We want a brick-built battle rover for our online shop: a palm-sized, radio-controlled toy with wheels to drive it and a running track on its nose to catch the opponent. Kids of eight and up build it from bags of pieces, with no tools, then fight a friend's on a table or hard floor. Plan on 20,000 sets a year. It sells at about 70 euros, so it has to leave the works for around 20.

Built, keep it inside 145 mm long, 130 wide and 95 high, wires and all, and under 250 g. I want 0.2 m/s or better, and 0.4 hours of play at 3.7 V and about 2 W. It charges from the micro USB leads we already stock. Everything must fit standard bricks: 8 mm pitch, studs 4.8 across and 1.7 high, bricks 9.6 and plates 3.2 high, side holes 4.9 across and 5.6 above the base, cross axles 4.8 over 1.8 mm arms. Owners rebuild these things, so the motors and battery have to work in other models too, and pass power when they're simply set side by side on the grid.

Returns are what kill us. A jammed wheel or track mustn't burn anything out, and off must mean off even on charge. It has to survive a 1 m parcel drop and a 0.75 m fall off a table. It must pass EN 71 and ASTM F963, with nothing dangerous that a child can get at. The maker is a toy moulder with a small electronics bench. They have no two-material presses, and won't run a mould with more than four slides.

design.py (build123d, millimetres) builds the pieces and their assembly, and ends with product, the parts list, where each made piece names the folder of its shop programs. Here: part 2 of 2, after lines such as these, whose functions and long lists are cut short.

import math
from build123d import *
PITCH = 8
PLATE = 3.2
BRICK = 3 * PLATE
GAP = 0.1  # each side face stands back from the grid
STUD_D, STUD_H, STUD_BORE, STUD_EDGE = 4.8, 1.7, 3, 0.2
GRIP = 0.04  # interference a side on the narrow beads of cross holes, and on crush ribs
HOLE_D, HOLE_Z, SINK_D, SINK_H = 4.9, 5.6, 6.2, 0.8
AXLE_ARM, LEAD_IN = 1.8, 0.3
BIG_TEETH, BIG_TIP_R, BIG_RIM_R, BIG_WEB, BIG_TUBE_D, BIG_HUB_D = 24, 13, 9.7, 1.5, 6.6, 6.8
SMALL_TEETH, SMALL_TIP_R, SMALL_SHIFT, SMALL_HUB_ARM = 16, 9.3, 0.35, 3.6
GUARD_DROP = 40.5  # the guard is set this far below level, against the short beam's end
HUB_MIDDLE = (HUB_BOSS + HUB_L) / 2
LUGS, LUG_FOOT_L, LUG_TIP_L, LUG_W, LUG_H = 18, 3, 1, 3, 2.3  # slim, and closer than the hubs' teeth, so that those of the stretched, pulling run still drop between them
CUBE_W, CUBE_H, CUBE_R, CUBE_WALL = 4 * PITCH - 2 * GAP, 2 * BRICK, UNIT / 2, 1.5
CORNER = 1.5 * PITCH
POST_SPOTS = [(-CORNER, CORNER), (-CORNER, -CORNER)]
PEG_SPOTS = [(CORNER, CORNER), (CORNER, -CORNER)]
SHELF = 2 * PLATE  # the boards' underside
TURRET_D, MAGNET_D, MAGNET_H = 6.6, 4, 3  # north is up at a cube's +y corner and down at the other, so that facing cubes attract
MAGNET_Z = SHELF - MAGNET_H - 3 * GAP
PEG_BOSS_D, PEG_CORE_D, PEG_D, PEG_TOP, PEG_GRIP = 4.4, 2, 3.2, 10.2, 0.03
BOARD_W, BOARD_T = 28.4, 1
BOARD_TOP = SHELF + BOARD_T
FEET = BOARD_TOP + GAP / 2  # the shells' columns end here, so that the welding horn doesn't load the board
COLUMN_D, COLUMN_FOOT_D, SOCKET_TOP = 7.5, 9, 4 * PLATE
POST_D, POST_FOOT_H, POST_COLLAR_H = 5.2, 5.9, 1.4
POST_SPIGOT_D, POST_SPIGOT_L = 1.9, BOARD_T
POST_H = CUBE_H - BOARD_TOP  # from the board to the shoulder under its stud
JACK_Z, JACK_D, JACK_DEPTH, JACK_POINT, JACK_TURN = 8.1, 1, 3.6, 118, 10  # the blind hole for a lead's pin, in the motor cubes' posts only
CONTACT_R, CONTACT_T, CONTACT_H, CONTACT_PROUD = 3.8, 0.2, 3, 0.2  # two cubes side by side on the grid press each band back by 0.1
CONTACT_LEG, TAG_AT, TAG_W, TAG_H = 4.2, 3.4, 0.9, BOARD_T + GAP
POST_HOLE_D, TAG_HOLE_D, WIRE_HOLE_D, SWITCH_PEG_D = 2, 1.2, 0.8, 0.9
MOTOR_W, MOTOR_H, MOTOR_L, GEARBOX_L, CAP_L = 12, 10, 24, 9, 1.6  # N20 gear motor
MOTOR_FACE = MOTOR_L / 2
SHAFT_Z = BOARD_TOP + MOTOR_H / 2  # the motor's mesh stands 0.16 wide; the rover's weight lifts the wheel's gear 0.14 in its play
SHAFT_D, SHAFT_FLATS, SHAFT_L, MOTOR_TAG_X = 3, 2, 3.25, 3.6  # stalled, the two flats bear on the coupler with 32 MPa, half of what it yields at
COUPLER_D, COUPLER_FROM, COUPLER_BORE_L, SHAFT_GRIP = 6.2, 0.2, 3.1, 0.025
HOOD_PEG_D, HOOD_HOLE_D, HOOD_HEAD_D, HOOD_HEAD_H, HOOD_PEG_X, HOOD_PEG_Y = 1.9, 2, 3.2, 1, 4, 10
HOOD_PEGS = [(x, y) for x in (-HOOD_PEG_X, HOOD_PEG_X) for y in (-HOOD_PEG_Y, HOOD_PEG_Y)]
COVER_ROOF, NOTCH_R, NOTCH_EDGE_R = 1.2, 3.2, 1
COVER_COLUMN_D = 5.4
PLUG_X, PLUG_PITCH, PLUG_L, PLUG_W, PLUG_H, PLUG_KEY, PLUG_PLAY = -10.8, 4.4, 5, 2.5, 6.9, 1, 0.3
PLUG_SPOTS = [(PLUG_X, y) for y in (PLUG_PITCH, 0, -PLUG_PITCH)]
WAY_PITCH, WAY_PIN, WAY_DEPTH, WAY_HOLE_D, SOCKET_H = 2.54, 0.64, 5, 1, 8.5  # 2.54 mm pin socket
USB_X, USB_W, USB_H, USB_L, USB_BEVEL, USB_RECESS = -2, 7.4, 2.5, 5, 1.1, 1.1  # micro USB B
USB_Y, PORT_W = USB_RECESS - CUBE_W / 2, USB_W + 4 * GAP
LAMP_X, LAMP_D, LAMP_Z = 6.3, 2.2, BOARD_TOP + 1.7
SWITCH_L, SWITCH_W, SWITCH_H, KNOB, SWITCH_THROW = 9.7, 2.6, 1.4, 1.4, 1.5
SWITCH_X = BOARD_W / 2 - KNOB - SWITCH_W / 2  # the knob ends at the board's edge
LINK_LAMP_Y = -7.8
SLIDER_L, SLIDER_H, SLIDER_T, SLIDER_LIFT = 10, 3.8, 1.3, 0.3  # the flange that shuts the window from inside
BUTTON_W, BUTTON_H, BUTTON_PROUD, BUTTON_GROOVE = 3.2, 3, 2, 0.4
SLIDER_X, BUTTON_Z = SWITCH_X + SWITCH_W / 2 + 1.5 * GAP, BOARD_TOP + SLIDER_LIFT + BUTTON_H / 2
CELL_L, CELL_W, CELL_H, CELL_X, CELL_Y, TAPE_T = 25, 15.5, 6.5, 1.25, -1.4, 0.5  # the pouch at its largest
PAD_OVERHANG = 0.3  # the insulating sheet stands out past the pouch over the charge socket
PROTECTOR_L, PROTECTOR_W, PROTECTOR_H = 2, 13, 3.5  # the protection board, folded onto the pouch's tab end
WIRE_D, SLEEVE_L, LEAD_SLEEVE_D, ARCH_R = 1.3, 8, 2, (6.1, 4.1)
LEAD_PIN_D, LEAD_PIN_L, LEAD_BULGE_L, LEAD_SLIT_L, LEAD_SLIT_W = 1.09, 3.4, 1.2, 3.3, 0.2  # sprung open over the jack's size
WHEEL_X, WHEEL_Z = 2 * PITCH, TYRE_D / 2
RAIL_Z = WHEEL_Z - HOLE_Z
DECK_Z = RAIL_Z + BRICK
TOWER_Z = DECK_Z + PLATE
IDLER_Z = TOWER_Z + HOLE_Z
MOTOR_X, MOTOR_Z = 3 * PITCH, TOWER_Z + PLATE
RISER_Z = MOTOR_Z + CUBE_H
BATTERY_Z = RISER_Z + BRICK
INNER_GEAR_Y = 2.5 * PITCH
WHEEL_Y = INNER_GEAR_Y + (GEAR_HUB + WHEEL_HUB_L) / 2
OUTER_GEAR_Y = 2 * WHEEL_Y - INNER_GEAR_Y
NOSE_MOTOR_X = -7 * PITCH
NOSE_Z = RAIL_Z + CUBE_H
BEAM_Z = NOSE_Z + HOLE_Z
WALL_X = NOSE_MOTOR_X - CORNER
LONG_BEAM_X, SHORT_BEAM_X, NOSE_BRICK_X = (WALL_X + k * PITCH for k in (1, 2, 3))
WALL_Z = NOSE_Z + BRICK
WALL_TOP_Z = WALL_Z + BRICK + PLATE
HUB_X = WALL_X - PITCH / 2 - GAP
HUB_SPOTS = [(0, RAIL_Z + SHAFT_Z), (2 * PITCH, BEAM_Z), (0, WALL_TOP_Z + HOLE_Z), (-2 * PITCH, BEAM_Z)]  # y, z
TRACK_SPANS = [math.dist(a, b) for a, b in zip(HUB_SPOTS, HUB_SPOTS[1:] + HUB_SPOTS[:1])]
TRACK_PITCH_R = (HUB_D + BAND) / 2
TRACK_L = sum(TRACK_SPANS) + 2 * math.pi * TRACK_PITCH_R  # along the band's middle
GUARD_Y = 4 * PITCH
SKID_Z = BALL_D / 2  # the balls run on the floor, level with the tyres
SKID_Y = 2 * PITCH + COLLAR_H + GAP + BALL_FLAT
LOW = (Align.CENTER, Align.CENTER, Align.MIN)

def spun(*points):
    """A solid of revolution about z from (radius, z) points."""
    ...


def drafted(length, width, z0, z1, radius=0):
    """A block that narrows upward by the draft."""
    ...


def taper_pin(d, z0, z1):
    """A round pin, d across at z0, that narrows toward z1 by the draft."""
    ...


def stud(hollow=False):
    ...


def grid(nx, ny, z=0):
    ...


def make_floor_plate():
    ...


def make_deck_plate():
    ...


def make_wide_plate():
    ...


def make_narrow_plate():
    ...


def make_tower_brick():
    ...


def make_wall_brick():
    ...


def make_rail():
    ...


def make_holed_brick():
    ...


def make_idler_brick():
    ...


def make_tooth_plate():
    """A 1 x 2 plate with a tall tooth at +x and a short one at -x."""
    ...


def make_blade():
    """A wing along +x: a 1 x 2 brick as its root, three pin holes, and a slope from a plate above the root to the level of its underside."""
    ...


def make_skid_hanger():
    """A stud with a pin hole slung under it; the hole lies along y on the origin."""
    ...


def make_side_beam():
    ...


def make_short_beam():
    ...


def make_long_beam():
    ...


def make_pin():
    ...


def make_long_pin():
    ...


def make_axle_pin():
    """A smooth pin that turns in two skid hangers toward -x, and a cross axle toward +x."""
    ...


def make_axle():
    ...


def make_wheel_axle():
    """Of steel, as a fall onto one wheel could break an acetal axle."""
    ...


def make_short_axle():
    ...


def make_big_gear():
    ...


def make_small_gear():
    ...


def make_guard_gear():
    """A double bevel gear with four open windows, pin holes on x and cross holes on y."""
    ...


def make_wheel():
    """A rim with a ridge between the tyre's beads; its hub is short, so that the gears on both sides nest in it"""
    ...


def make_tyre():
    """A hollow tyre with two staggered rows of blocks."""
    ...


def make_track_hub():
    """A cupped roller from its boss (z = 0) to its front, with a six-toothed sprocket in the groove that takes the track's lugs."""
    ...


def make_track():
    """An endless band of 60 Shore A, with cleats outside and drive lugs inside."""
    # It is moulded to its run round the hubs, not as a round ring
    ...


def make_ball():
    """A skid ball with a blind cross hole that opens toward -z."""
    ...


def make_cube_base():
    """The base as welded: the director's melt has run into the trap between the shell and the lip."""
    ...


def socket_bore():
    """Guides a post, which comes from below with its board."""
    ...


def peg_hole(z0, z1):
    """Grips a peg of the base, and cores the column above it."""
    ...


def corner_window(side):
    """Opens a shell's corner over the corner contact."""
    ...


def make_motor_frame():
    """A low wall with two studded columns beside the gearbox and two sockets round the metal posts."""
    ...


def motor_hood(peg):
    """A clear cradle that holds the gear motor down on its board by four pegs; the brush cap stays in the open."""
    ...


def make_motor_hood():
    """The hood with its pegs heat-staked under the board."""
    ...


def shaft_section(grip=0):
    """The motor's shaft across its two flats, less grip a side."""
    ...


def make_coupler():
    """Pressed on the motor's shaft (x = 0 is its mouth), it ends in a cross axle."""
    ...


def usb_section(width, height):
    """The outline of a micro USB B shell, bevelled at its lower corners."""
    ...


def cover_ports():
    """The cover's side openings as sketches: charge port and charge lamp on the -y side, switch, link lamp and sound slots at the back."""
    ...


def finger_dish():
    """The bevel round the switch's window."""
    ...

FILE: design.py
def make_switch_slider():
    """A grooved button along z, on a flange (z = 0 is its back) whose fork opens toward -y and takes the switch's knob"""
    tip = CUBE_W / 2 + BUTTON_PROUD - SLIDER_X
    flange, button = drafted(SLIDER_L, SLIDER_H, 0, SLIDER_T, LEAD_IN), drafted(BUTTON_W, BUTTON_H, 0, tip, LEAD_IN)
    half, mouth, floor = (KNOB + GAP) / 2, -BUTTON_H / 2, SWITCH_H - SLIDER_LIFT - BUTTON_H / 2
    with BuildPart() as piece:
        add(button)
        chamfer(piece.edges().group_by(Axis.Z)[-1], STUD_EDGE)
        with Locations((0, (SLIDER_H - BUTTON_H) / 2)):
            add(flange)
        with BuildSketch():
            Polygon((-half - 2 * LEAD_IN, mouth - LEAD_IN), (half + 2 * LEAD_IN, mouth - LEAD_IN), (half, mouth + LEAD_IN), (half, floor),
                    (-half, floor), (-half, mouth + LEAD_IN), align=None)
        extrude(amount=SLIDER_T + GAP, mode=Mode.SUBTRACT)
        with Locations((0, 0, tip)):
            Box(BUTTON_GROOVE * math.sqrt(2), 2 * BUTTON_H, BUTTON_GROOVE * math.sqrt(2), rotation=(0, 45, 0), mode=Mode.SUBTRACT)
    return piece.part


def plug_section(play=0):
    """A two-way plug, keyed by a rib toward the front."""
    with BuildSketch() as section:
        Rectangle(PLUG_L + 2 * play, PLUG_W + 2 * play)
        with Locations((-PLUG_L / 2, 0)):
            Rectangle(PLUG_KEY + 2 * play, PLUG_KEY + 2 * play)
    return section.sketch


def make_battery_cover():
    """The studded blue cover, notched round the two metal posts."""
    room_w, ceiling, notch = CUBE_W - 2 * CUBE_WALL, CUBE_H - COVER_ROOF, 2 * PITCH
    body = drafted(CUBE_W, CUBE_W, PLATE, CUBE_H, CUBE_R)
    hollow = drafted(room_w, room_w, PLATE, ceiling, CUBE_R - CUBE_WALL)
    notch_cut = drafted(notch, notch, -CUBE_H, -SOCKET_TOP, NOTCH_R)
    notch_wall = drafted(notch + 2 * COVER_ROOF, notch + 2 * COVER_ROOF, -CUBE_H, COVER_ROOF - SOCKET_TOP, NOTCH_R + COVER_ROOF)
    notches = [(-notch, notch), (-notch, -notch)]
    socket, column = taper_pin(COLUMN_D, SOCKET_TOP - GAP, FEET), taper_pin(COVER_COLUMN_D, ceiling, FEET)
    bore, hole, knob, dish = socket_bore(), peg_hole(FEET, ceiling - 1), stud(), finger_dish()
    windows, ports, plug = [corner_window(side) for side in (1, -1)], cover_ports(), plug_section(PLUG_PLAY)
    groove = drafted(PORT_W + 2 * GAP, PITCH, PLATE, BOARD_TOP + USB_H + 3 * GAP)  # lets the charge socket up to its port
    with BuildPart() as room:
        add(hollow)
        with Locations((USB_X, USB_Y - GAP + PITCH / 2)):
            add(groove)
        with Locations(*notches):
            add(notch_wall, rotation=(180, 0, 0), mode=Mode.SUBTRACT)
        fillet(room.edges().group_by(Axis.Z)[-1], COVER_ROOF / 2)
    with BuildPart() as piece:
        add(body)
        with Locations(*notches):
            add(notch_cut, rotation=(180, 0, 0), mode=Mode.SUBTRACT)
        upright = piece.edges().filter_by(lambda edge: math.isclose(edge.center().Z, (SOCKET_TOP + CUBE_H) / 2, abs_tol=GAP))
        fillet(upright.filter_by(lambda edge: max(-edge.center().X, abs(edge.center().Y)) > CUBE_W / 2 - CUBE_WALL), NOTCH_EDGE_R)
        add(room.part, mode=Mode.SUBTRACT)
        add(windows, mode=Mode.SUBTRACT)
        with Locations(*POST_SPOTS):
            add(socket)
            add(bore, mode=Mode.SUBTRACT)
        with Locations(*PEG_SPOTS):
            add(column)
            add(hole, mode=Mode.SUBTRACT)
        for port in ports:
            extrude(port, amount=PITCH, mode=Mode.SUBTRACT)
        add(dish, mode=Mode.SUBTRACT)
        with BuildSketch(Plane.XY.offset(CUBE_H)):
            with Locations(*PLUG_SPOTS):
                add(plug)
        extrude(amount=-2 * COVER_ROOF, mode=Mode.SUBTRACT)
        with Locations(*[(x + PITCH / 2, y, z) for x, y, z in grid(3, 4, CUBE_H)]):
            add(knob)
    return piece.part


# ---- The cubes' metal parts and boards ----
def post_profile(waist=True):
    """(radius, z) from the spigot to the stud; z = 0 stands on the board, and a brick rests on the collar above the waist."""
    r, foot, top, collar = STUD_D / 2, POST_D / 2, POST_H + STUD_H, POST_H - POST_COLLAR_H
    groove = [(foot, POST_FOOT_H), (r, POST_FOOT_H), (r, collar), (foot, collar)] if waist else []
    return [(0, -POST_SPIGOT_L), (POST_SPIGOT_D / 2, -POST_SPIGOT_L), (POST_SPIGOT_D / 2, 0), (foot - STUD_EDGE, 0), (foot, STUD_EDGE), *groove,
            (foot, POST_H), (r, POST_H), (r, top - LEAD_IN), (r - LEAD_IN, top), (0, top)]


def make_battery_post():
    """The battery cube's post is plain: its leads leave by the plugs."""
    return spun(*post_profile())


def make_post():
    """A motor cube's post, with a blind jack that opens toward +x."""
    r, floor = JACK_D / 2, STUD_D / 2 - JACK_DEPTH
    body, jack = spun(*post_profile()), spun((0, floor - r / math.tan(math.radians(JACK_POINT / 2))), (r, floor), (r, POST_D), (0, POST_D))
    with BuildPart() as piece:
        add(body)
        with Locations((0, 0, JACK_Z)):
            add(jack, rotation=(0, 90, 0), mode=Mode.SUBTRACT)
    return piece.part


def make_corner_contact():
    """A bronze bow toward +x, with a solder tag on each leg. It stands proud of the cube's corner and springs back toward the magnet's turret."""
    r = CONTACT_R - CONTACT_T
    with BuildPart() as piece:
        with BuildSketch():
            SlotCenterPoint((-CONTACT_LEG, 0), (0, 0), 2 * (r + CONTACT_T))
            SlotCenterPoint((-CONTACT_LEG, 0), (0, 0), 2 * r, mode=Mode.SUBTRACT)
            with Locations((-CONTACT_LEG, 0)):
                Rectangle(4 * r, 4 * r, align=(Align.MAX, Align.CENTER), mode=Mode.SUBTRACT)
        extrude(amount=CONTACT_H)
        with Locations(*[(-TAG_AT, side * (r + CONTACT_T / 2), CONTACT_H) for side in (1, -1)]):
            Box(TAG_W, CONTACT_T, TAG_H, align=LOW)
    return piece.part


CONTACT_SHIFT = (CUBE_W / 2 + CONTACT_PROUD - CORNER - CONTACT_R) * math.sqrt(2)
CONTACT_PLACES = [Pos(x, y, SHELF - CONTACT_H - GAP) * Rot(0, 0, math.copysign(135, y)) * Pos(CONTACT_SHIFT, 0) for x, y in POST_SPOTS]
TAG_SPOTS = [[tuple((place * Pos(-TAG_AT, side * (CONTACT_R - CONTACT_T / 2))).position)[:2] for side in (1, -1)] for place in CONTACT_PLACES]
WAY_SPOTS = [(x + way * WAY_PITCH / 2, y) for x, y in PLUG_SPOTS for way in (1, -1)]
MOTOR_WIRE_SPOTS = [(-MOTOR_FACE - 0.8, side * MOTOR_TAG_X) for side in (1, -1)]
CELL_WIRE_SPOTS = [(x, 7.4) for x in (13.1, 11.4, 9.7)]  # plus, thermistor, minus
SWITCH_PEG_SPOTS = [(SWITCH_X, side * 2.5) for side in (1, -1)]


def board_outline():
    """Round at the posts' corners, notched for the base's pegs at the others."""
    with BuildSketch() as outline:
        RectangleRounded(BOARD_W, BOARD_W, BOARD_W / 2 - CORNER)
        with Locations(*[(x + PITCH / 2, y + math.copysign(PITCH / 2, y)) for x, y in PEG_SPOTS]):
            RectangleRounded(PITCH + PEG_D + 2 * GAP, PITCH + PEG_D + 2 * GAP, PEG_D / 2 + GAP, mode=Mode.SUBTRACT)
    return outline.sketch


def board(*holes):
    outline = board_outline()
    with BuildPart() as piece:
        extrude(outline, amount=BOARD_T)
        for spots, d in ((POST_SPOTS, POST_HOLE_D), (TAG_SPOTS[0] + TAG_SPOTS[1], TAG_HOLE_D), *holes):
            with Locations(*spots):
                Hole(d / 2)
    return piece.part


def make_motor_board():
    return board((HOOD_PEGS, HOOD_HOLE_D), (MOTOR_WIRE_SPOTS, WIRE_HOLE_D))


def make_radio_board():
    return board((WAY_SPOTS, WAY_HOLE_D), (CELL_WIRE_SPOTS, WIRE_HOLE_D), (SWITCH_PEG_SPOTS, SWITCH_PEG_D))


# ---- Bought parts; the gear motor's shaft points along +x from its face at x = 0 ----
def motor_section():
    with BuildSketch(Plane.YZ) as section:
        Circle(MOTOR_W / 2)
        Rectangle(MOTOR_W, MOTOR_H, mode=Mode.INTERSECT)
    return section.sketch


def make_gearbox():
    plate_t, spacer_d, arbor_d = 0.8, 1.8, 1
    spacers, arbors = [(4.7, 3.7), (-4.7, -3.7)], [(-2.9, 1.9), (2.9, -1.9)]
    wheels = [(arbors[0], 5.6, 2.6), (arbors[1], 5.6, 3.4), (arbors[0], 5.6, 6), (arbors[1], 5.6, 7)]  # place, diameter, depth
    with BuildPart() as piece:
        with BuildSketch(*[Plane.YZ.offset(-depth) for depth in (0, (GEARBOX_L - plate_t) / 2 + 0.5, GEARBOX_L - plate_t)]):
            RectangleRounded(MOTOR_W, MOTOR_H, 0.5)
        extrude(amount=-plate_t)
        with BuildSketch(Plane.YZ):
            with Locations(*spacers):
                Circle(spacer_d / 2)
            with Locations(*arbors):
                Circle(arbor_d / 2)
        extrude(amount=-GEARBOX_L)
        for spot, d, depth in wheels:
            with BuildSketch(Plane.YZ.offset(-depth)):
                with Locations(spot):
                    Circle(d / 2)
            extrude(amount=-0.6)
        with BuildSketch(Plane.YZ):
            Circle(SHAFT_D / 2 + GRIP)
        extrude(amount=-plate_t, mode=Mode.SUBTRACT)
    return piece.part


def make_motor_can():
    section = motor_section()
    with BuildPart() as piece:
        extrude(section.moved(Pos(-GEARBOX_L, 0, 0)), amount=GEARBOX_L + CAP_L - MOTOR_L)
    return piece.part


def make_brush_cap():
    section = motor_section()
    with BuildPart() as piece:
        extrude(section.moved(Pos(-MOTOR_L, 0, 0)), amount=CAP_L)
        with BuildSketch(Plane.YZ.offset(-MOTOR_L)):
            Circle(2)
            with Locations((MOTOR_TAG_X, 0), (-MOTOR_TAG_X, 0)):
                Rectangle(0.3, 1.5)
        extrude(amount=-1)
    return piece.part


def make_motor_shaft():
    """The shaft, with two flats and a lead-in, and the reduction's last wheel."""
    section = shaft_section()
    with BuildPart() as piece:
        extrude(section, amount=SHAFT_L)
        chamfer(piece.edges().group_by(Axis.X)[-1], GAP)
        with BuildSketch(Plane.YZ.offset(-0.9)):
            Circle(SHAFT_D / 2)
        extrude(amount=0.9 + GAP)
        with BuildSketch(Plane.YZ.offset(-0.9)):
            Circle(2.8)
        extrude(amount=-1.2)
    return piece.part


def make_magnet():
    with BuildPart() as piece:
        Cylinder(MAGNET_D / 2, MAGNET_H, align=LOW)
        chamfer(piece.edges().filter_by(GeomType.CIRCLE), 0.2)
    return piece.part


def make_socket():
    with BuildPart() as piece:
        Box(2 * WAY_PITCH, WAY_PITCH, SOCKET_H, align=LOW)
        with BuildSketch():
            with GridLocations(WAY_PITCH, 0, 2, 1):
                Rectangle(WAY_PIN, WAY_PIN)
        extrude(amount=-BOARD_T - 1)
        with BuildSketch(Plane.XY.offset(SOCKET_H)):
            with GridLocations(WAY_PITCH, 0, 2, 1):
                Rectangle(WAY_PIN, WAY_PIN)
        extrude(amount=-WAY_DEPTH - 0.5, mode=Mode.SUBTRACT)
    return piece.part


def make_plug():
    section = plug_section()
    with BuildPart() as piece:
        extrude(section, amount=PLUG_H)
        with BuildSketch():
            with GridLocations(WAY_PITCH, 0, 2, 1):
                Rectangle(WAY_PIN, WAY_PIN)
        extrude(amount=-WAY_DEPTH)
    return piece.part


def make_lead_pin():
    """A sleeved, slit spring pin along +x; x = 0 is the middle of the post that it plugs into."""
    r, neck, tip = LEAD_PIN_D / 2, STUD_D / 2, STUD_D / 2 - LEAD_PIN_L
    stem = JACK_D / 2 - GAP / 2
    body = spun((0, tip), (r - STUD_EDGE, tip), (r, tip + LEAD_IN), (r, tip + LEAD_BULGE_L), (stem, tip + 2 * LEAD_BULGE_L), (stem, neck),
                (LEAD_SLEEVE_D / 2, neck), (LEAD_SLEEVE_D / 2, neck + SLEEVE_L), (0, neck + SLEEVE_L))
    with BuildPart() as piece:
        add(body, rotation=(0, 90, 0))
        with Locations((tip, 0, 0)):
            Box(2 * LEAD_SLIT_L, LEAD_SLIT_W, JACK_D * 2, mode=Mode.SUBTRACT)
    return piece.part


def make_cell():
    """The pouch, with its protection board at +y."""
    with BuildPart() as piece:
        Box(CELL_W, CELL_L, CELL_H, align=LOW)
        fillet(piece.edges().filter_by(Axis.Y), 1.5)
        with Locations((0, CELL_L / 2, CELL_H)):
            Box(PROTECTOR_W, PROTECTOR_L, PROTECTOR_H, align=(Align.CENTER, Align.MIN, Align.MAX))
    return piece.part


def make_cell_tape():
    with BuildPart() as piece:
        Box(CELL_W - 4, CELL_L - 4, TAPE_T, align=LOW)
    return piece.part


def make_cell_pad():
    """Keeps the pouch off the parts on the board"""
    with BuildPart() as piece:
        Box(CELL_W, CELL_L + PAD_OVERHANG, TAPE_T, align=LOW)
    return piece.part


def make_usb_socket():
    """Micro USB B, its mouth at y = 0 toward -y."""
    shell, mouth = usb_section(USB_W, USB_H), usb_section(6.9, 1.85)
    with BuildPart() as piece:
        with BuildSketch(Plane.XZ):
            with Locations((0, USB_H / 2)):
                add(shell)
        extrude(amount=-USB_L)
        with BuildSketch(Plane.XZ):
            with Locations((0, USB_H / 2)):
                add(mouth)
                with Locations((0, 0.35)):
                    Rectangle(5, 0.6, mode=Mode.SUBTRACT)
        extrude(amount=-3.5, mode=Mode.SUBTRACT)
    return piece.part


def make_lamp_lens():
    """A press-in light pipe along y, with six crush ribs."""
    rib_r = 0.2
    with BuildPart() as piece:
        with BuildSketch(Plane.XZ):
            Circle(LAMP_D / 2 - GRIP)
            with PolarLocations(LAMP_D / 2 + GRIP - rib_r, 6):
                Circle(rib_r)
        extrude(amount=CUBE_WALL / 2, both=True)
    return piece.part


def make_switch_body():
    with BuildPart() as piece:
        Box(SWITCH_W, SWITCH_L, SWITCH_H, align=LOW)
        with Locations((SWITCH_W / 4, 0, SWITCH_H / 2)):
            Box(SWITCH_W / 2, KNOB + 2 * SWITCH_THROW, SWITCH_H - 2 * STUD_EDGE, mode=Mode.SUBTRACT)
    return piece.part


def make_switch_knob():
    with BuildPart() as piece:
        with Locations((GAP / 2, 0, SWITCH_H / 2)):
            Box(SWITCH_W / 2 + KNOB - GAP / 2, KNOB, SWITCH_H - 2 * STUD_EDGE - GAP, align=(Align.MIN, Align.CENTER, Align.CENTER))
    return piece.part


# ---- Places ----
def meshing(teeth, phase, way, mate_teeth):
    """The turn, nearest to none, of a gear that meshes in direction way with one that is turned by phase."""
    step = 360 / mate_teeth
    return (way + 180 - (180 - teeth * (way - phase)) / mate_teeth + step / 2) % step - step / 2


def bearing(dx, dz):
    return math.degrees(math.atan2(dz, dx))


REAR_PHASE = meshing(SMALL_TEETH, 0, bearing(WHEEL_X, WHEEL_Z - IDLER_Z), BIG_TEETH)
FRONT_PHASE = meshing(SMALL_TEETH, 0, bearing(-WHEEL_X, WHEEL_Z - IDLER_Z), BIG_TEETH)
MOTOR_PHASE = meshing(BIG_TEETH, REAR_PHASE, bearing(MOTOR_X - WHEEL_X, MOTOR_Z + SHAFT_Z - WHEEL_Z), BIG_TEETH)
# A lug lies at the bottom of the lowest hub; a side hub is turned so that one of its gaps takes the outermost lug.
SIDE_LUG = round((TRACK_SPANS[0] + math.pi / 2 * TRACK_PITCH_R) * LUGS / TRACK_L)
SIDE_HUB_PHASE = math.degrees((SIDE_LUG * TRACK_L / LUGS - TRACK_SPANS[0]) / TRACK_PITCH_R)
HUB_PHASES = [0, -SIDE_HUB_PHASE, 0, SIDE_HUB_PHASE]

SIDES = [Rot(0, 0, 0), Rot(0, 0, 180)]  # the right drive is the left one turned half round
ACROSS = Rot(0, 0, 90)
Z_TO_X = Plane.YZ.location  # lays a gear or hub on a shaft that points along +x
# Shafts: +x points outward along each. Left motor, right motor, track motor, then the battery cube.
MOTOR_CUBES = [side * Pos(MOTOR_X, 0, MOTOR_Z) * Rot(0, 0, -90) for side in SIDES] + [Pos(NOSE_MOTOR_X, 0, RAIL_Z) * Rot(0, 0, 180)]
BATTERY_CUBE = Pos(0, 0, BATTERY_Z)
CUBES = MOTOR_CUBES + [BATTERY_CUBE]
MOTORS = [cube * Pos(MOTOR_FACE, 0, SHAFT_Z) for cube in MOTOR_CUBES]
MOTOR_SHAFTS = [motor * Rot(phase, 0, 0) for motor, phase in zip(MOTORS, (MOTOR_PHASE, MOTOR_PHASE, 0))]
# Left rear, left front, right front, right rear
WHEEL_SHAFTS = [side * Pos(x, 0, WHEEL_Z) * Rot(0, 0, -90) * Rot(phase, 0, 0) for side in SIDES for x, phase in ((WHEEL_X, REAR_PHASE), (-WHEEL_X, FRONT_PHASE))]
IDLER_SHAFTS = [side * Pos(0, 0, IDLER_Z) * Rot(0, 0, -90) for side in SIDES]
HUB_SHAFTS = [Pos(HUB_X, y, z) * Rot(0, 0, 180) * Rot(phase, 0, 0) for (y, z), phase in zip(HUB_SPOTS, HUB_PHASES)]
SKID_SHAFTS = [Pos(WALL_X, 0, SKID_Z) * Rot(0, 0, way * 90) for way in (-1, 1)]
# Each post is soldered with its jack turned toward its lead.
JACK_WAYS = [(-90 - JACK_TURN, 0), (-90 - JACK_TURN, 0), (90 - JACK_TURN, -90)]
POSTS = [cube * Pos(x, y, BOARD_TOP) * Rot(0, 0, way) for cube, ways in zip(MOTOR_CUBES, JACK_WAYS) for (x, y), way in zip(POST_SPOTS, ways)]
LEAD_PINS = [post * Pos(0, 0, JACK_Z) for post in POSTS]
CELL_Z = CUBE_H - COVER_ROOF - TAPE_T - CELL_H


def on_shaft(shaft, along):
    return shaft * Pos(along, 0, 0) * Z_TO_X


if __name__ == "__main__":
    floor_plate, deck_plate, wide_plate, narrow_plate = make_floor_plate(), make_deck_plate(), make_wide_plate(), make_narrow_plate()
    tower_brick, wall_brick, rail, holed, idler_brick = make_tower_brick(), make_wall_brick(), make_rail(), make_holed_brick(), make_idler_brick()
    tooth_plate, blade, skid_hanger, ball = make_tooth_plate(), make_blade(), make_skid_hanger(), make_ball()
    side_beam, short_beam, long_beam = make_side_beam(), make_short_beam(), make_long_beam()
    short_pin, long_pin, axle_pin, axle = make_pin(), make_long_pin(), make_axle_pin(), make_axle()
    short_axle, wheel_axle = make_short_axle(), make_wheel_axle()
    big_gear, small_gear, guard_gear = make_big_gear(), make_small_gear(), make_guard_gear()
    wheel, tyre, track_hub, nose_track = make_wheel(), make_tyre(), make_track_hub(), make_track()
    base, motor_frame, motor_hood, coupler, battery_cover = make_cube_base(), make_motor_frame(), make_motor_hood(), make_coupler(), make_battery_cover()
    post, battery_post, corner_contact = make_post(), make_battery_post(), make_corner_contact()
    motor_board, radio_board = make_motor_board(), make_radio_board()
    gearbox, motor_can, brush_cap, motor_shaft, magnet = make_gearbox(), make_motor_can(), make_brush_cap(), make_motor_shaft(), make_magnet()
    socket, plug, lead_pin = make_socket(), make_plug(), make_lead_pin()
    cell, cell_tape, cell_pad = make_cell(), make_cell_tape(), make_cell_pad()
    usb_socket, lamp_lens, switch_body, switch_knob = make_usb_socket(), make_lamp_lens(), make_switch_body(), make_switch_knob()
    switch_slider = make_switch_slider()

    assembly = Compound(children=[
        Pos(-2 * PITCH, 0, RAIL_Z - PLATE) * floor_plate,  # Floor plate-1
        *[side * Pos(0, -y, RAIL_Z) * rail for side in SIDES for y in (PITCH / 2, CORNER)],  # Rail
        Pos(0, 0, DECK_Z) * deck_plate,  # Deck plate-1
        *[Pos(x, 0, z) * ACROSS * wide_plate for x, z in ((MOTOR_X, TOWER_Z), (-MOTOR_X, TOWER_Z), (0, RISER_Z - PLATE))],  # Wide plate
        *[Pos(x, 0, z) * ACROSS * narrow_plate for x, z in ((CORNER, TOWER_Z), (-CORNER, TOWER_Z), (WALL_X, WALL_Z + BRICK))],  # Narrow plate
        *[side * Pos(0, -y, TOWER_Z) * idler_brick for side in SIDES for y in (PITCH / 2, CORNER)],  # Idler brick
        Pos(0, 0, TOWER_Z + BRICK) * ACROSS * tower_brick,  # Tower brick-1
        *[side * Pos(0, -CORNER, RISER_Z) * holed for side in SIDES],  # Holed brick
        *[Pos(x, 0, z) * ACROSS * holed for x, z in ((NOSE_BRICK_X, NOSE_Z), (WALL_X, WALL_TOP_Z))],  # Holed brick
        Pos(WALL_X, 0, WALL_Z) * ACROSS * wall_brick,  # Wall brick-1
        *[Pos(WALL_X, way * PITCH, WALL_TOP_Z + BRICK) * Rot(0, 0, way * 90) * tooth_plate for way in (-1, 1)],  # Tooth plate
        *[Pos(WALL_X, 0, NOSE_Z) * Rot(0, 0, way * 90) * blade for way in (-1, 1)],  # Blade
        *[Pos(WALL_X, y, SKID_Z) * skid_hanger for _, y, _ in grid(1, 4)],  # Skid hanger
        *[side * Pos(0, -CORNER - PITCH, RISER_Z + HOLE_Z) * Rot(90, 0, 0) * side_beam for side in SIDES],  # Side beam
        Pos(SHORT_BEAM_X, 0, BEAM_Z) * Z_TO_X * short_beam,  # Short beam-1
        Pos(LONG_BEAM_X, 0, BEAM_Z) * Z_TO_X * long_beam,  # Long beam-1
        *[side * Pos(x, -2 * PITCH, RISER_Z + HOLE_Z) * ACROSS * Rot(90, 0, 0) * short_pin for side in SIDES for x in (-PITCH, PITCH)],  # Pin
        *[Pos(WALL_X + PITCH / 2, way * 3 * PITCH, BEAM_Z) * short_pin for way in (-1, 1)],  # Pin
        *[Pos(LONG_BEAM_X + PITCH / 2, way * GUARD_Y, BEAM_Z) * short_pin for way in (-1, 1)],  # Pin
        *[Pos(WALL_X + PITCH / 2, way * PITCH, BEAM_Z) * long_pin for way in (-1, 1)],  # Long pin
        Pos(SHORT_BEAM_X + PITCH / 2, 0, BEAM_Z) * Rot(0, 0, 180) * long_pin,  # Long pin-3
        *[shaft * Pos(2 * PITCH, 0, 0) * axle_pin for shaft in SKID_SHAFTS],  # Axle pin
        HUB_SHAFTS[2] * Pos(-PITCH, 0, 0) * short_axle,  # Short axle-1
        *[on_shaft(shaft, SKID_Y) * ball for shaft in SKID_SHAFTS],  # Ball
        *[shaft * Pos(GAP, 0, 0) * wheel_axle for shaft in WHEEL_SHAFTS],  # Wheel axle
        *[shaft * Pos(GAP, 0, 0) * axle for shaft in IDLER_SHAFTS],  # Axle
        *[shaft * Pos(-3 * PITCH, 0, 0) * axle for shaft in HUB_SHAFTS[1::2]],  # Axle
        *[on_shaft(shaft, y) * big_gear for y in (INNER_GEAR_Y, OUTER_GEAR_Y) for shaft in WHEEL_SHAFTS],  # Big gear
        *[on_shaft(shaft, INNER_GEAR_Y - MOTOR_FACE) * big_gear for shaft in MOTOR_SHAFTS[:2]],  # Big gear
        *[on_shaft(shaft, y) * small_gear for y in (INNER_GEAR_Y, OUTER_GEAR_Y) for shaft in IDLER_SHAFTS],  # Small gear
        *[on_shaft(shaft, WHEEL_Y) * wheel for shaft in WHEEL_SHAFTS],  # Wheel
        *[on_shaft(shaft, WHEEL_Y) * tyre for shaft in WHEEL_SHAFTS],  # Tyre
        *[on_shaft(Pos(SHORT_BEAM_X, way * GUARD_Y, BEAM_Z) * Rot(way * (90 - GUARD_DROP) - 90, 0, 0) * Pos(0, PITCH, 0), 0) * guard_gear for way in (-1, 1)],  # Guard gear
        *[on_shaft(shaft, 0) * track_hub for shaft in HUB_SHAFTS],  # Track hub
        Pos(HUB_X - HUB_MIDDLE, 0, 0) * Z_TO_X * nose_track,  # Track-1
        *[cube * base for cube in CUBES],  # Cube base
        *[cube * Pos(x, y, MAGNET_Z) * magnet for cube in CUBES for x, y in POST_SPOTS],  # Magnet
        *[cube * place * corner_contact for cube in CUBES for place in CONTACT_PLACES],  # Corner contact
        *[place * post for place in POSTS],  # Post
        *[BATTERY_CUBE * Pos(x, y, BOARD_TOP) * battery_post for x, y in POST_SPOTS],  # Battery post
        *[cube * Pos(0, 0, SHELF) * motor_board for cube in MOTOR_CUBES],  # Motor board
        *[cube * motor_frame for cube in MOTOR_CUBES],  # Motor frame
        *[cube * motor_hood for cube in MOTOR_CUBES],  # Motor hood
        *[motor * gearbox for motor in MOTORS],  # Gearbox
        *[motor * motor_can for motor in MOTORS],  # Motor can
        *[motor * brush_cap for motor in MOTORS],  # Brush cap
        *[shaft * motor_shaft for shaft in MOTOR_SHAFTS],  # Motor shaft
        *[shaft * Pos(COUPLER_FROM, 0, 0) * coupler for shaft in MOTOR_SHAFTS],  # Coupler
        BATTERY_CUBE * Pos(0, 0, SHELF) * radio_board,  # Radio board-1
        BATTERY_CUBE * battery_cover,  # Battery cover-1
        BATTERY_CUBE * Pos(CELL_X, CELL_Y, CELL_Z) * cell,  # Cell-1
        BATTERY_CUBE * Pos(CELL_X, CELL_Y, CELL_Z + CELL_H) * cell_tape,  # Cell tape-1
        BATTERY_CUBE * Pos(CELL_X, CELL_Y - PAD_OVERHANG / 2, CELL_Z - TAPE_T) * cell_pad,  # Cell pad-1
        BATTERY_CUBE * Pos(USB_X, USB_Y, BOARD_TOP) * usb_socket,  # USB socket-1
        BATTERY_CUBE * Pos(LAMP_X, (CUBE_WALL - CUBE_W) / 2, LAMP_Z) * lamp_lens,  # Lamp lens-1
        BATTERY_CUBE * Pos((CUBE_W - CUBE_WALL) / 2, LINK_LAMP_Y, LAMP_Z) * ACROSS * lamp_lens,  # Link lens-1
        BATTERY_CUBE * Pos(SWITCH_X, 0, BOARD_TOP) * switch_body,  # Switch body-1
        BATTERY_CUBE * Pos(SWITCH_X, 0, BOARD_TOP) * switch_knob,  # Switch knob-1
        BATTERY_CUBE * Pos(SLIDER_X, 0, BUTTON_Z) * Z_TO_X * switch_slider,  # Switch slider-1
        *[BATTERY_CUBE * Pos(x, y, BOARD_TOP) * socket for x, y in PLUG_SPOTS],  # Output socket
        *[BATTERY_CUBE * Pos(x, y, BOARD_TOP + SOCKET_H) * plug for x, y in PLUG_SPOTS],  # Plug
        *[place * lead_pin for place in LEAD_PINS],  # Lead pin
    ])

    def copies(name, *numbers):
        return [f"{name}-{k}" for k in numbers]

    def moulded(material, colour, folder):
        return {"folder": folder, "material": material, "finish": f"{colour} plastic" if colour != "clear" else colour}

    def put(names, way=(0, 0, 1), travel=15):
        return {"put": [names] if isinstance(names, str) else names, "from": list(way), "travel": travel}

    def hinge(name, shaft, **more):
        return {"name": name, "type": "hinge", "on": "frame", "moves": name, "at": list(shaft.position), "axis": [round(v, 6) for v in shaft.x_axis.direction], **more}

    def lead(colour, start, points, pin_number):
        """A wire that arches forward out of a plug, and runs through the points into the sleeve of a lead pin."""
        (x, y), r = WAY_SPOTS[start], ARCH_R[start % 2]
        sleeve_end = LEAD_PINS[pin_number - 1] * Pos(STUD_D / 2 + SLEEVE_L, 0, 0)
        path = [(x, y, PLUG_TOP), (x - r, y, PLUG_TOP + r), (x - 2 * r, y, PLUG_TOP), *points, tuple(sleeve_end.position)]
        ways = [UP, FORE, DOWN, *[tuple((Vector(b) - Vector(a)).normalized()) for a, b in zip(path[2:], path[4:])], tuple(-sleeve_end.x_axis.direction)]
        return {"d": WIRE_D, "finish": colour, "through": [["frame", list(p), list(w)] for p, w in zip(path, ways)]}

    def link(cube, d, colour, *stations):
        """A wire inside a cube; each station is a point and a direction in the cube's frame."""
        through = [["frame", list((cube * Pos(*p)).position), list((cube * Pos(*w)).position - cube.position)] for p, w in stations]
        return {"d": d, "finish": colour, "through": through}

    UP, DOWN, FORE, AFT, LEFT, RIGHT = (0, 0, 1), (0, 0, -1), (-1, 0, 0), (1, 0, 0), (0, -1, 0), (0, 1, 0)
    DARK, LIGHT, BLACK, RED, WHITE = "#74766f", "#aeb1b8", "#1c2833", "#d42410", "#f4f4f6"
    BLUE_WIRE, BEIGE_WIRE = "#6fa8dc plastic", "#b5a88c plastic"
    ACETAL = "acetal (POM)"
    PLUG_TOP = BATTERY_Z + BOARD_TOP + SOCKET_H + PLUG_H
    GEAR_MOTOR = "N20 gear motor 3.7 V 160 rpm, 100:1 brass gearbox, 0.7 A stalled, 3 mm shaft with two flats, ordered 3.25 long"
    SLIDE_SWITCH = "slide switch SP3T, radio / off / battery, 12 V 0.3 A"
    WHEELS = ["left rear wheel", "left front wheel", "right front wheel", "right rear wheel"]
    HUBS = ["track drive", "right hub", "top hub", "left hub"]
    SIDE_NAMES, OUTWARD = ["left", "right"], [LEFT, RIGHT]
    # 160 rpm at the motors, 1:1 to the wheels and the track: 0.25 m/s over the floor, 0.14 m/s of track.
    # The torques are the motor's: a side's tyres slip on the floor at about 0.012 N m; the track's idlers and the flexing of its moulded bends take about 0.011,
    # and it pulls 0.8 N at the treads. From about the rated torque, a blocked track slips over the drive hub's teeth.
    DRIVE = {"rated": 0.02, "peak": 0.08, "speed": 960, "brake": False}

    BOARDS = [*copies("Motor board", 1, 2, 3), "Radio board-1"]
    BOARD_POSTS = [*[copies("Post", k, k + 1) for k in (1, 3, 5)], copies("Battery post", 1, 2)]

    def board_steps(n, *more):
        """Posts and contacts are soldered to the bare board in a jig; when it is cold, it goes into its shell from below."""
        steps = [{"put": [BOARDS[n - 1]]}, *more, put(BOARD_POSTS[n - 1]), put(copies("Corner contact", 2 * n - 1, 2 * n), DOWN)]
        return [{"group": f"board {n}", "steps": steps}, put(f"@board {n}", DOWN, 25)]

    def closing_steps(n):
        """The base, with its magnets, is welded on."""
        return [{"group": f"base {n}", "steps": [{"put": [f"Cube base-{n}"]}, put(copies("Magnet", 2 * n - 1, 2 * n))]}, put(f"@base {n}", DOWN)]

    def motor_cube_steps(n):
        unit = [f"{name}-{n}" for name in ("Gearbox", "Motor can", "Brush cap", "Motor shaft")]
        shaft_way = [round(v) for v in MOTORS[n - 1].x_axis.direction]
        return [{"group": f"motor cube {n}", "steps": [{"put": [f"Motor frame-{n}"]}, *board_steps(n), put(unit),
                                                       put(f"Coupler-{n}", shaft_way), put(f"Motor hood-{n}"), *closing_steps(n)]}]

    def side_steps(s):
        """The gears and wheels of one side, from the rail outward."""
        a, b, way = 2 * s + 1, 2 * s + 2, OUTWARD[s]
        return [put(copies("Big gear", a, b), way, 30), put(f"Big gear-{9 + s}", way, 30), put(f"Small gear-{1 + s}", way, 30),
                *[step for k in (a, b) for step in (
                    {"group": f"wheel {k}", "steps": [{"put": [f"Wheel-{k}"]}, {"put": [f"Tyre-{k}"], "from": list(way), "travel": 15}]}, put(f"@wheel {k}", way, 25))],
                put(copies("Big gear", a + 4, b + 4), way), put(f"Small gear-{3 + s}", way)]

    def bearing_steps(name, blocks, axles, s):
        """Two holed bricks side by side, with stop axles pushed through from the inside."""
        return [{"group": name, "steps": [{"put": [blocks[0]]}, put(axles, OUTWARD[1 - s], 45), put(blocks[1], OUTWARD[s], 35)]}, put(f"@{name}")]

    product = {
        "name": "Brick-built battle rover with a radio battery cube",
        "yearly": 20000,
        "pieces": {
            "Floor plate": moulded("ABS", BLACK, "floor_plate"),
            "Rail": moulded("ABS", LIGHT, "rail"),
            "Deck plate": moulded("ABS", DARK, "deck_plate"),
            "Wide plate": moulded("ABS", DARK, "wide_plate"),
            "Narrow plate": moulded("ABS", DARK, "narrow_plate"),
            "Idler brick": moulded("ABS", LIGHT, "idler_brick"),
            "Tower brick": moulded("ABS", DARK, "tower_brick"),
            "Holed brick": moulded("ABS", DARK, "holed_brick"),
            "Wall brick": moulded("ABS", DARK, "wall_brick"),
            "Tooth plate": moulded("ABS", WHITE, "tooth_plate"),
            "Blade": moulded("ABS", RED, "blade"),
            "Skid hanger": moulded("ABS", LIGHT, "skid_hanger"),
            "Side beam": moulded("ABS", RED, "side_beam"),
            "Short beam": moulded("ABS", LIGHT, "short_beam"),
            "Long beam": moulded("ABS", DARK, "long_beam"),
            # Only the pins' split legs spring; their middles are stiff
            "Pin": {**moulded(ACETAL, BLACK, "pin"), "flexible": True},
            "Long pin": {**moulded(ACETAL, BLACK, "long_pin"), "flexible": True},
            "Axle pin": {**moulded(ACETAL, BLACK, "axle_pin"), "flexible": True},
            "Ball": moulded("ABS", "#a8180c", "ball"),
            "Wheel axle": {"folder": "wheel_axle", "material": "stainless steel 17-4PH", "finish": "steel"},
            "Axle": moulded(ACETAL, "#8a8b84", "axle"),
            "Short axle": moulded(ACETAL, "#8a8b84", "short_axle"),
            "Big gear": moulded(ACETAL, DARK, "big_gear"),
            "Small gear": moulded(ACETAL, LIGHT, "small_gear"),
            "Guard gear": moulded(ACETAL, "#2b3d4b", "guard_gear"),
            "Wheel": moulded("ABS", LIGHT, "wheel"),
            "Tyre": {"folder": "tyre", "material": "TPE", "finish": "black rubber"},
            "Track hub": moulded("ABS", DARK, "track_hub"),
            "Track": {"folder": "track", "material": "TPE", "finish": "black rubber"},
            "Cube base": {**moulded("PC", "clear", "cube_base"), "set": True},
            "Motor frame": moulded("ABS", "#d37fb4", "motor_frame"),
            "Motor hood": {**moulded("PC", "clear", "motor_hood"), "set": True},
            "Coupler": moulded(ACETAL, WHITE, "coupler"),
            "Battery cover": moulded("ABS", "#1ba9e6", "battery_cover"),
            "Switch slider": moulded("ABS", BLACK, "switch_slider"),
            "Post": {"folder": "post", "material": "brass C260", "finish": "nickel"},
            "Battery post": {"folder": "battery_post", "material": "brass C260", "finish": "nickel"},
            "Corner contact": {"folder": "corner_contact", "material": "phosphor bronze", "finish": "nickel", "flexible": True},
            "Motor board": {"folder": "motor_board", "material": "FR4", "finish": f"{WHITE} plastic"},
            "Radio board": {"folder": "radio_board", "material": "FR4", "finish": f"{WHITE} plastic"},
            "Gearbox": {"bought": GEAR_MOTOR, "material": "brass C360", "finish": "brass", "grams": 3.2},
            "Motor can": {"bought": GEAR_MOTOR, "material": "steel DC01", "finish": "nickel", "grams": 5.5},
            "Brush cap": {"bought": GEAR_MOTOR, "material": "PA6", "finish": f"{BLACK} plastic", "grams": 0.3},
            "Motor shaft": {"bought": GEAR_MOTOR, "material": "stainless steel 303", "finish": "steel", "grams": 0.5},
            "Magnet": {"bought": f"MAGNET {MAGNET_D}x{MAGNET_H}"},
            "Cell": {"bought": "lithium polymer cell 651525, 3.7 V 200 mAh 15C, with protection circuit and thermistor, 6.5 x 15.5 x 27 at most", "finish": "aluminium", "grams": 5},
            "Cell tape": {"bought": "double-sided foam tape 11.5 x 21 x 0.5", "material": "foam", "finish": "white plastic", "grams": 0.03},
            "Cell pad": {"bought": "self-adhesive insulating sheet 15.5 x 25.3 x 0.5", "material": "PC", "finish": "black plastic", "grams": 0.2},
            "USB socket": {"bought": "micro USB B socket 5 V 1.8 A, surface mount", "finish": "nickel", "grams": 0.3},
            "Lamp lens": {"bought": "press-in light pipe 2.2 x 1.5 with crush ribs", "material": "PC", "finish": "#a8503c plastic", "grams": 0.01},
            # The link lamp shines blue and green, so its light pipe is clear
            "Link lens": {"bought": "clear press-in light pipe 2.2 x 1.5 with crush ribs", "material": "PC", "finish": "clear", "grams": 0.01},
            "Switch body": {"bought": SLIDE_SWITCH, "finish": "nickel", "grams": 0.12},
            "Switch knob": {"bought": SLIDE_SWITCH, "material": "PA6", "finish": "black plastic", "grams": 0.01},
            "Output socket": {"bought": "pin socket 1 x 2, 2.54 mm, 3 A", "material": "PA6", "finish": "black plastic", "grams": 0.15},
            "Plug": {"bought": "keyed crimp plug 1 x 2, 2.54 mm, 3 A", "material": "PA6", "finish": f"{BLACK} plastic", "grams": 0.2},
            "Lead pin": {"bought": "sleeved slit spring pin for 1 mm jacks, crimped, 3 A", "material": "phosphor bronze", "finish": "#e6e6ea plastic", "grams": 0.08},
        },
        "bodies": {
            "frame": ["Floor plate-1"],
            **{name: [f"Wheel axle-{k}", f"Wheel-{k}", f"Tyre-{k}", *copies("Big gear", k, k + 4)] for k, name in enumerate(WHEELS, 1)},
            **{f"{side} idler": [f"Axle-{k}", *copies("Small gear", k, k + 2)] for k, side in enumerate(SIDE_NAMES, 1)},
            **{f"{side} motor": [f"Motor shaft-{k}", f"Coupler-{k}", f"Big gear-{k + 8}"] for k, side in enumerate(SIDE_NAMES, 1)},
            **{f"{side} guard": [f"Guard gear-{k}"] for k, side in enumerate(SIDE_NAMES, 1)},
            **{f"{side} skid": [f"Axle pin-{k}", f"Ball-{k}"] for k, side in enumerate(SIDE_NAMES, 1)},
            "track drive": ["Motor shaft-3", "Coupler-3", "Track hub-1"],
            "right hub": ["Axle-3", "Track hub-2"],
            "top hub": ["Short axle-1", "Track hub-3"],
            "left hub": ["Axle-4", "Track hub-4"],
            "switch": ["Switch knob-1", "Switch slider-1"],
        },
        "joins": [
            # studs
            *[[rail_copy, plate, "press"] for rail_copy in copies("Rail", 1, 2, 3, 4) for plate in ("Floor plate-1", "Deck plate-1")],
            *[[copy, "Deck plate-1", "press"] for copy in copies("Wide plate", 1, 2) + copies("Narrow plate", 1, 2) + copies("Idler brick", 1, 2, 3, 4)],
            *[[copy, "Tower brick-1", "press"] for copy in copies("Idler brick", 1, 2, 3, 4) + ["Wide plate-3"]],
            *[[f"Cube base-{k}", f"{plate}-{k}", "press"] for k in (1, 2) for plate in ("Wide plate", "Narrow plate")],
            *[["Cube base-3", copy, "press"] for copy in ["Floor plate-1", *copies("Skid hanger", 1, 2, 3, 4)]],
            *[[f"Holed brick-{k}", copy, "press"] for k in (1, 2) for copy in ("Wide plate-3", f"Motor frame-{k}", f"Post-{6 - 2 * k}", "Cube base-4")],
            *[["Holed brick-3", copy, "press"] for copy in copies("Post", 5, 6)],
            *[[f"Blade-{k}", copy, "press"] for k in (1, 2) for copy in ("Motor frame-3", "Wall brick-1")],
            ["Narrow plate-3", "Wall brick-1", "press"],
            *[["Holed brick-4", copy, "press"] for copy in ["Narrow plate-3", *copies("Tooth plate", 1, 2)]],
            # pins
            *[[f"Pin-{2 * k - j}", f"{name}-{k}", "snap"] for k in (1, 2) for j in (0, 1) for name in ("Holed brick", "Side beam")],
            *[[f"Pin-{4 + k}", copy, "snap"] for k in (1, 2) for copy in (f"Blade-{k}", "Long beam-1")],
            *[[f"Pin-{6 + k}", "Long beam-1", "snap"] for k in (1, 2)],
            *[[f"Long pin-{k}", copy, "snap"] for k in (1, 2) for copy in (f"Blade-{k}", "Short beam-1")],
            ["Long pin-3", "Holed brick-3", "snap"], ["Long pin-3", "Long beam-1", "snap"],
            # cross axles
            *[[f"Wheel axle-{k}", copy, "press"] for k in (1, 2, 3, 4) for copy in (f"Wheel-{k}", *copies("Big gear", k, k + 4))],
            *[[f"Tyre-{k}", f"Wheel-{k}", "snap"] for k in (1, 2, 3, 4)],  # stretched over the ridge, the beads then grip the rim
            *[[f"Axle-{k}", copy, "press"] for k in (1, 2) for copy in copies("Small gear", k, k + 2)],
            *[[f"Axle pin-{k}", f"Ball-{k}", "press"] for k in (1, 2)],
            *[[a, b, "press"] for a, b in zip(("Coupler-3", "Axle-3", "Short axle-1", "Axle-4"), copies("Track hub", 1, 2, 3, 4))],
            *[[f"Coupler-{k}", f"Big gear-{k + 8}", "press"] for k in (1, 2)],
            # inside the cubes
            *[[f"Coupler-{k}", f"Motor shaft-{k}", "press"] for k in (1, 2, 3)],
            # Welded by ultrasound round the rim, which seals in magnets and cell; the base's pegs locate the shell while the director melts.
            *[[shell, f"Cube base-{k}", "weld"] for k, shell in enumerate([*copies("Motor frame", 1, 2, 3), "Battery cover-1"], 1)],
            *[[f"Motor hood-{k}", f"Motor board-{k}", "stake"] for k in (1, 2, 3)],
            *[[copy, BOARDS[k], "solder"] for k, posts in enumerate(BOARD_POSTS) for copy in posts + copies("Corner contact", 2 * k + 1, 2 * k + 2)],
            *[[copy, "Battery cover-1", "press"] for copy in ("Lamp lens-1", "Link lens-1")],
            ["Cell tape-1", "Battery cover-1", "glue"], ["Cell-1", "Cell tape-1", "glue"], ["Cell pad-1", "Cell-1", "glue"],
            *[[copy, "Radio board-1", "solder"] for copy in ["USB socket-1", "Switch body-1", *copies("Output socket", 1, 2, 3)]],
            # Plugs and lead pins are held by their contact springs, and pull out by hand
            *[[f"Plug-{k}", f"Output socket-{k}", "press"] for k in (1, 2, 3)],
            *[[f"Lead pin-{k}", f"Post-{k}", "press"] for k in range(1, 7)],
        ],
        "joints": [
            *[hinge(name, shaft * Pos(WHEEL_Y, 0, 0)) for name, shaft in zip(WHEELS, WHEEL_SHAFTS)],
            *[hinge(f"{side} idler", shaft * Pos(CORNER, 0, 0)) for side, shaft in zip(SIDE_NAMES, IDLER_SHAFTS)],
            *[hinge(f"{side} motor", shaft) for side, shaft in zip(SIDE_NAMES, MOTOR_SHAFTS)],
            *[hinge(name, shaft) for name, shaft in zip(HUBS, HUB_SHAFTS)],
            *[hinge(f"{side} skid", shaft * Pos(CORNER, 0, 0)) for side, shaft in zip(SIDE_NAMES, SKID_SHAFTS)],
            # A guard is set by hand and stays on its pin's friction ribs, which hold 20 times its weight's moment of 0.0005 N m.
            *[hinge(f"{side} guard", Pos(SHORT_BEAM_X, way * GUARD_Y, BEAM_Z) * Rot(0, 0, 90 - way * 90), range=[0, 2 * GUARD_DROP], holds_by=[f"Pin-{6 + k}", f"Guard gear-{k}"])
              for k, side, way in zip((1, 2), SIDE_NAMES, (-1, 1))],
            {"name": "switch", "type": "slide", "on": "frame", "moves": "switch", "at": [SWITCH_X, 0, BATTERY_Z + BOARD_TOP + SWITCH_H / 2], "axis": [0, 1, 0],
             "range": [-SWITCH_THROW, SWITCH_THROW], "holds_by": ["Switch knob-1", "Switch body-1"]},
        ],
        "stops": [
            *[{"joint": f"{side} guard", "at": at, "between": [f"Guard gear-{k}", "Short beam-1"]} for k, side in enumerate(SIDE_NAMES, 1) for at in (0, 2 * GUARD_DROP)],
            *[{"joint": "switch", "at": at, "between": ["Switch knob-1", "Switch body-1"]} for at in (-SWITCH_THROW, SWITCH_THROW)],
        ],
        "couples": [
            *[couple for s, side in enumerate(SIDE_NAMES) for couple in (
                {"follows": f"{side} motor", "drive": WHEELS[2 * s], "ratio": -1, "between": [f"Big gear-{9 + s}", f"Big gear-{2 * s + 1}"]},
                {"follows": f"{side} idler", "drive": WHEELS[2 * s], "ratio": -BIG_TEETH / SMALL_TEETH, "between": [f"Small gear-{1 + s}", f"Big gear-{2 * s + 1}"]},
                {"follows": WHEELS[2 * s + 1], "drive": f"{side} idler", "ratio": -SMALL_TEETH / BIG_TEETH, "between": [f"Big gear-{2 * s + 2}", f"Small gear-{1 + s}"]})],
            # The outer gear rows repeat the inner ones. The hubs' teeth drive the track by its lugs, and their grooves guide it.
            *[{"follows": name, "drive": "track drive", "between": [f"Track hub-{k}", "Track hub-1"], "belt": "Track-1"} for k, name in enumerate(HUBS[1:], 2)],
        ],
        # Each side's motor drives its wheel through the 24 to 24 mesh.
        "drives": [{"joint": joint, "by": [f"Gearbox-{k}", f"Motor shaft-{k}"], **DRIVE} for k, joint in enumerate((WHEELS[0], WHEELS[2], HUBS[0]), 1)],
        "rolls": {"along": list(FORE), "wheels": [*[[name, f"Tyre-{k}"] for k, name in enumerate(WHEELS, 1)], *[[f"{side} skid", f"Ball-{k}"] for k, side in enumerate(SIDE_NAMES, 1)]]},
        # Rails: VBUS 5 V 0.1 A from the USB socket to the charger; VBAT 3.7 V, 2.1 A with all three motors stalled, from the cell
        #   (protection and thermistor in the pouch) to the three H-bridges; +3V0, 30 mA, from the regulator to the radio module, lamp and sounder;
        #   AWAKE 3.5 V, 3 mA, from either end of the slide switch to the bridges' logic supply and sleep pins.
        # Output A (bridge U3, plug 1, also the cube's own posts) drives the track motor, B (U4, plug 2) the right motor, C (U5, plug 3) the left motor:
        #   each by a blue and a beige 26 AWG wire to the motor cube's posts, whose board leads on to the brush cap's tags; 0.7 A stalled, bridges 1.8 A.
        # Each motor board has a resettable fuse in series (0.6 ohm, holds 0.25 A, trips at 0.5 A): it passes the rated 0.22 A and a start, and cuts a stalled motor off.
        # The slide switch is the stop, and carries only 35 mA: in the middle it cuts AWAKE, so that the bridges are off with the charging lead in too.
        # The module lets the charger run only while the thermistor reads 0 to 45 C. There are no brakes, encoders or other sensors.
        "cables": [
            lead(BLUE_WIRE, 0, [(-23, 4.4, 70), (-24.5, 5, 62.5), (-30, 7, 59.5), (-34, 12, 60.2), (-37, 22, 59.5), (-39.7, 27, 54), (-41.7, 30, 45), (-43, 30.5, 31)], 6),
            lead(BEIGE_WIRE, 1, [(-21.5, 5.6, 70), (-22.4, 3.8, 61), (-25.5, -1, 56), (-27.5, -6.7, 50.6), (-29, -16, 48), (-32, -22.2, 45.5), (-36, -28.5, 40.7), (-39, -34.6, 33), (-44, -30, 26)], 5),
            lead(BLUE_WIRE, 2, [(-22, 0, 70), (-22, 0, 59), (-20, -1, 53), (-17.5, -7, 50), (-18, -12, 47), (-21, -15, 43)], 3),
            lead(BEIGE_WIRE, 3, [(-20.3, 1, 69), (-20.3, 1.5, 58), (-18.5, 4.5, 50), (-13.5, 6.5, 45), (-12, 3, 41.3)], 4),
            lead(BLUE_WIRE, 4, [(-21.7, -4.4, 70), (-21.3, -4.4, 58), (-16, -4.6, 52.4), (0, -2, 52), (13, 2, 51), (18, 8, 49.5), (20, 14.5, 45.5)], 1),
            lead(BEIGE_WIRE, 5, [(-20.2, -3.2, 69), (-19.8, -3, 58), (-15, -2.8, 52.8), (0, -4, 50), (9, -6, 48), (12, -5, 43)], 2),
            *[link(cube, 0.6, colour, ((x, y, SHAFT_Z - 0.75), DOWN), ((x, y, BOARD_TOP), DOWN))
              for cube in MOTOR_CUBES for (x, y), colour in zip(MOTOR_WIRE_SPOTS, ("red plastic", "black plastic"))],
            # The cell's 28 AWG wires drop from its protection board and pass under its corner; they are soldered with the board beside the cover.
            *[link(BATTERY_CUBE, 0.9, colour, ((start, CELL_Y + CELL_L / 2 + PROTECTOR_L - 0.5, CELL_Z + CELL_H - PROTECTOR_H), DOWN),
                   ((start + 1.8, 10.2, z), (1, -1, 0)), ((x - 2, y + lag, z), (1, -lag / 2, 0)), ((x, y, BOARD_TOP), DOWN))
              for start, lag, z, (x, y), colour in zip((5.6, 3.8, 2), (1.2, 1.1, 0.8), (9.9, 9.7, 9.5), CELL_WIRE_SPOTS, ("red plastic", "white plastic", "black plastic"))],
        ],
        "order": [
            {"put": ["Floor plate-1"]},
            *[step for s in (0, 1) for step in bearing_steps(f"{SIDE_NAMES[s]} rails", copies("Rail", 2 * s + 1, 2 * s + 2), copies("Wheel axle", 2 * s + 1, 2 * s + 2), s)],
            put("Deck plate-1"), put(copies("Wide plate", 1, 2)), put(copies("Narrow plate", 1, 2)),
            *[step for s in (0, 1) for step in bearing_steps(f"{SIDE_NAMES[s]} idler bricks", copies("Idler brick", 2 * s + 1, 2 * s + 2), [f"Axle-{s + 1}"], s)],
            put("Tower brick-1"), put("Wide plate-3"),
            *[step for n in (3, 1, 2) for step in (*motor_cube_steps(n), put(f"@motor cube {n}", travel=40))],
            # Each lead comes ready crimped, a plug at one end and two pins at the other.
            *[{"put": [f"Lead pin-{k}"], "path": [list(STUD_D * place.x_axis.direction), [0, 0, 30]]} for k, place in enumerate(LEAD_PINS, 1)],
            *side_steps(0), *side_steps(1),
            put(copies("Skid hanger", 1, 3), DOWN), put(copies("Skid hanger", 2, 4), DOWN),
            *[put(f"{name}-{s + 1}", OUTWARD[s], 20) for s in (0, 1) for name in ("Axle pin", "Ball")],
            {"group": "nose", "steps": [
                {"put": ["Long beam-1"]}, put(copies("Pin", 5, 6), FORE), put(copies("Long pin", 1, 2), FORE, 25), put("Short beam-1", AFT), put("Long pin-3", AFT, 25),
                put("Blade-1", FORE), put("Blade-2", FORE), put(copies("Axle", 3, 4), AFT, 45), put("Holed brick-3", AFT), put(copies("Pin", 7, 8), AFT), put(copies("Guard gear", 1, 2), AFT)]},
            put("@nose", travel=30),
            put("Wall brick-1"), put("Narrow plate-3"), put("Holed brick-4"), put("Tooth plate-1"), put("Tooth plate-2"),
            put("Short axle-1", AFT, 20), put(copies("Track hub", 1, 2, 3, 4), FORE, 20),
            {"put": ["Track-1"], "in_place": "wound"},  # an endless band, stretched over the hubs from the front
            put(copies("Holed brick", 1, 2)),
            *[step for s in (0, 1) for step in (put(copies("Pin", 2 * s + 1, 2 * s + 2), OUTWARD[s]), put(f"Side beam-{s + 1}", OUTWARD[s]))],
            {"group": "battery cube", "steps": [
                {"put": ["Battery cover-1"]}, put("Lamp lens-1", LEFT), put("Link lens-1", AFT), {"put": ["Switch slider-1"], "path": [[-5, 0, 0], [0, 0, -15]]},
                put("Cell tape-1", DOWN, 20), put("Cell-1", DOWN, 20), put("Cell pad-1", DOWN, 20),
                *board_steps(4, put(["USB socket-1", *copies("Output socket", 1, 2, 3)]), put(["Switch body-1", "Switch knob-1"])), *closing_steps(4)]},
            put("@battery cube"),
            put(copies("Plug", 1, 2, 3)),
        ],
        "show": [
            {"move": {"left guard": 60, "right guard": 60}, "seconds": 0.7},
            {"move": {"switch": SWITCH_THROW}, "seconds": 0.3},
            {"move": {"track drive": 540}, "seconds": 1},
            {"move": {"roll": 150, "track drive": 1620}, "seconds": 1.6, "steady": True},
            {"move": {"left guard": 0, "right guard": 0, "track drive": 2000}, "seconds": 0.6},
            {"move": {"roll": 0, "track drive": 3240}, "seconds": 1.8},
        ],
        "spec": {"grams": 235, "volts": 3.7, "watts": 2, "run_hours": 0.4},
    }
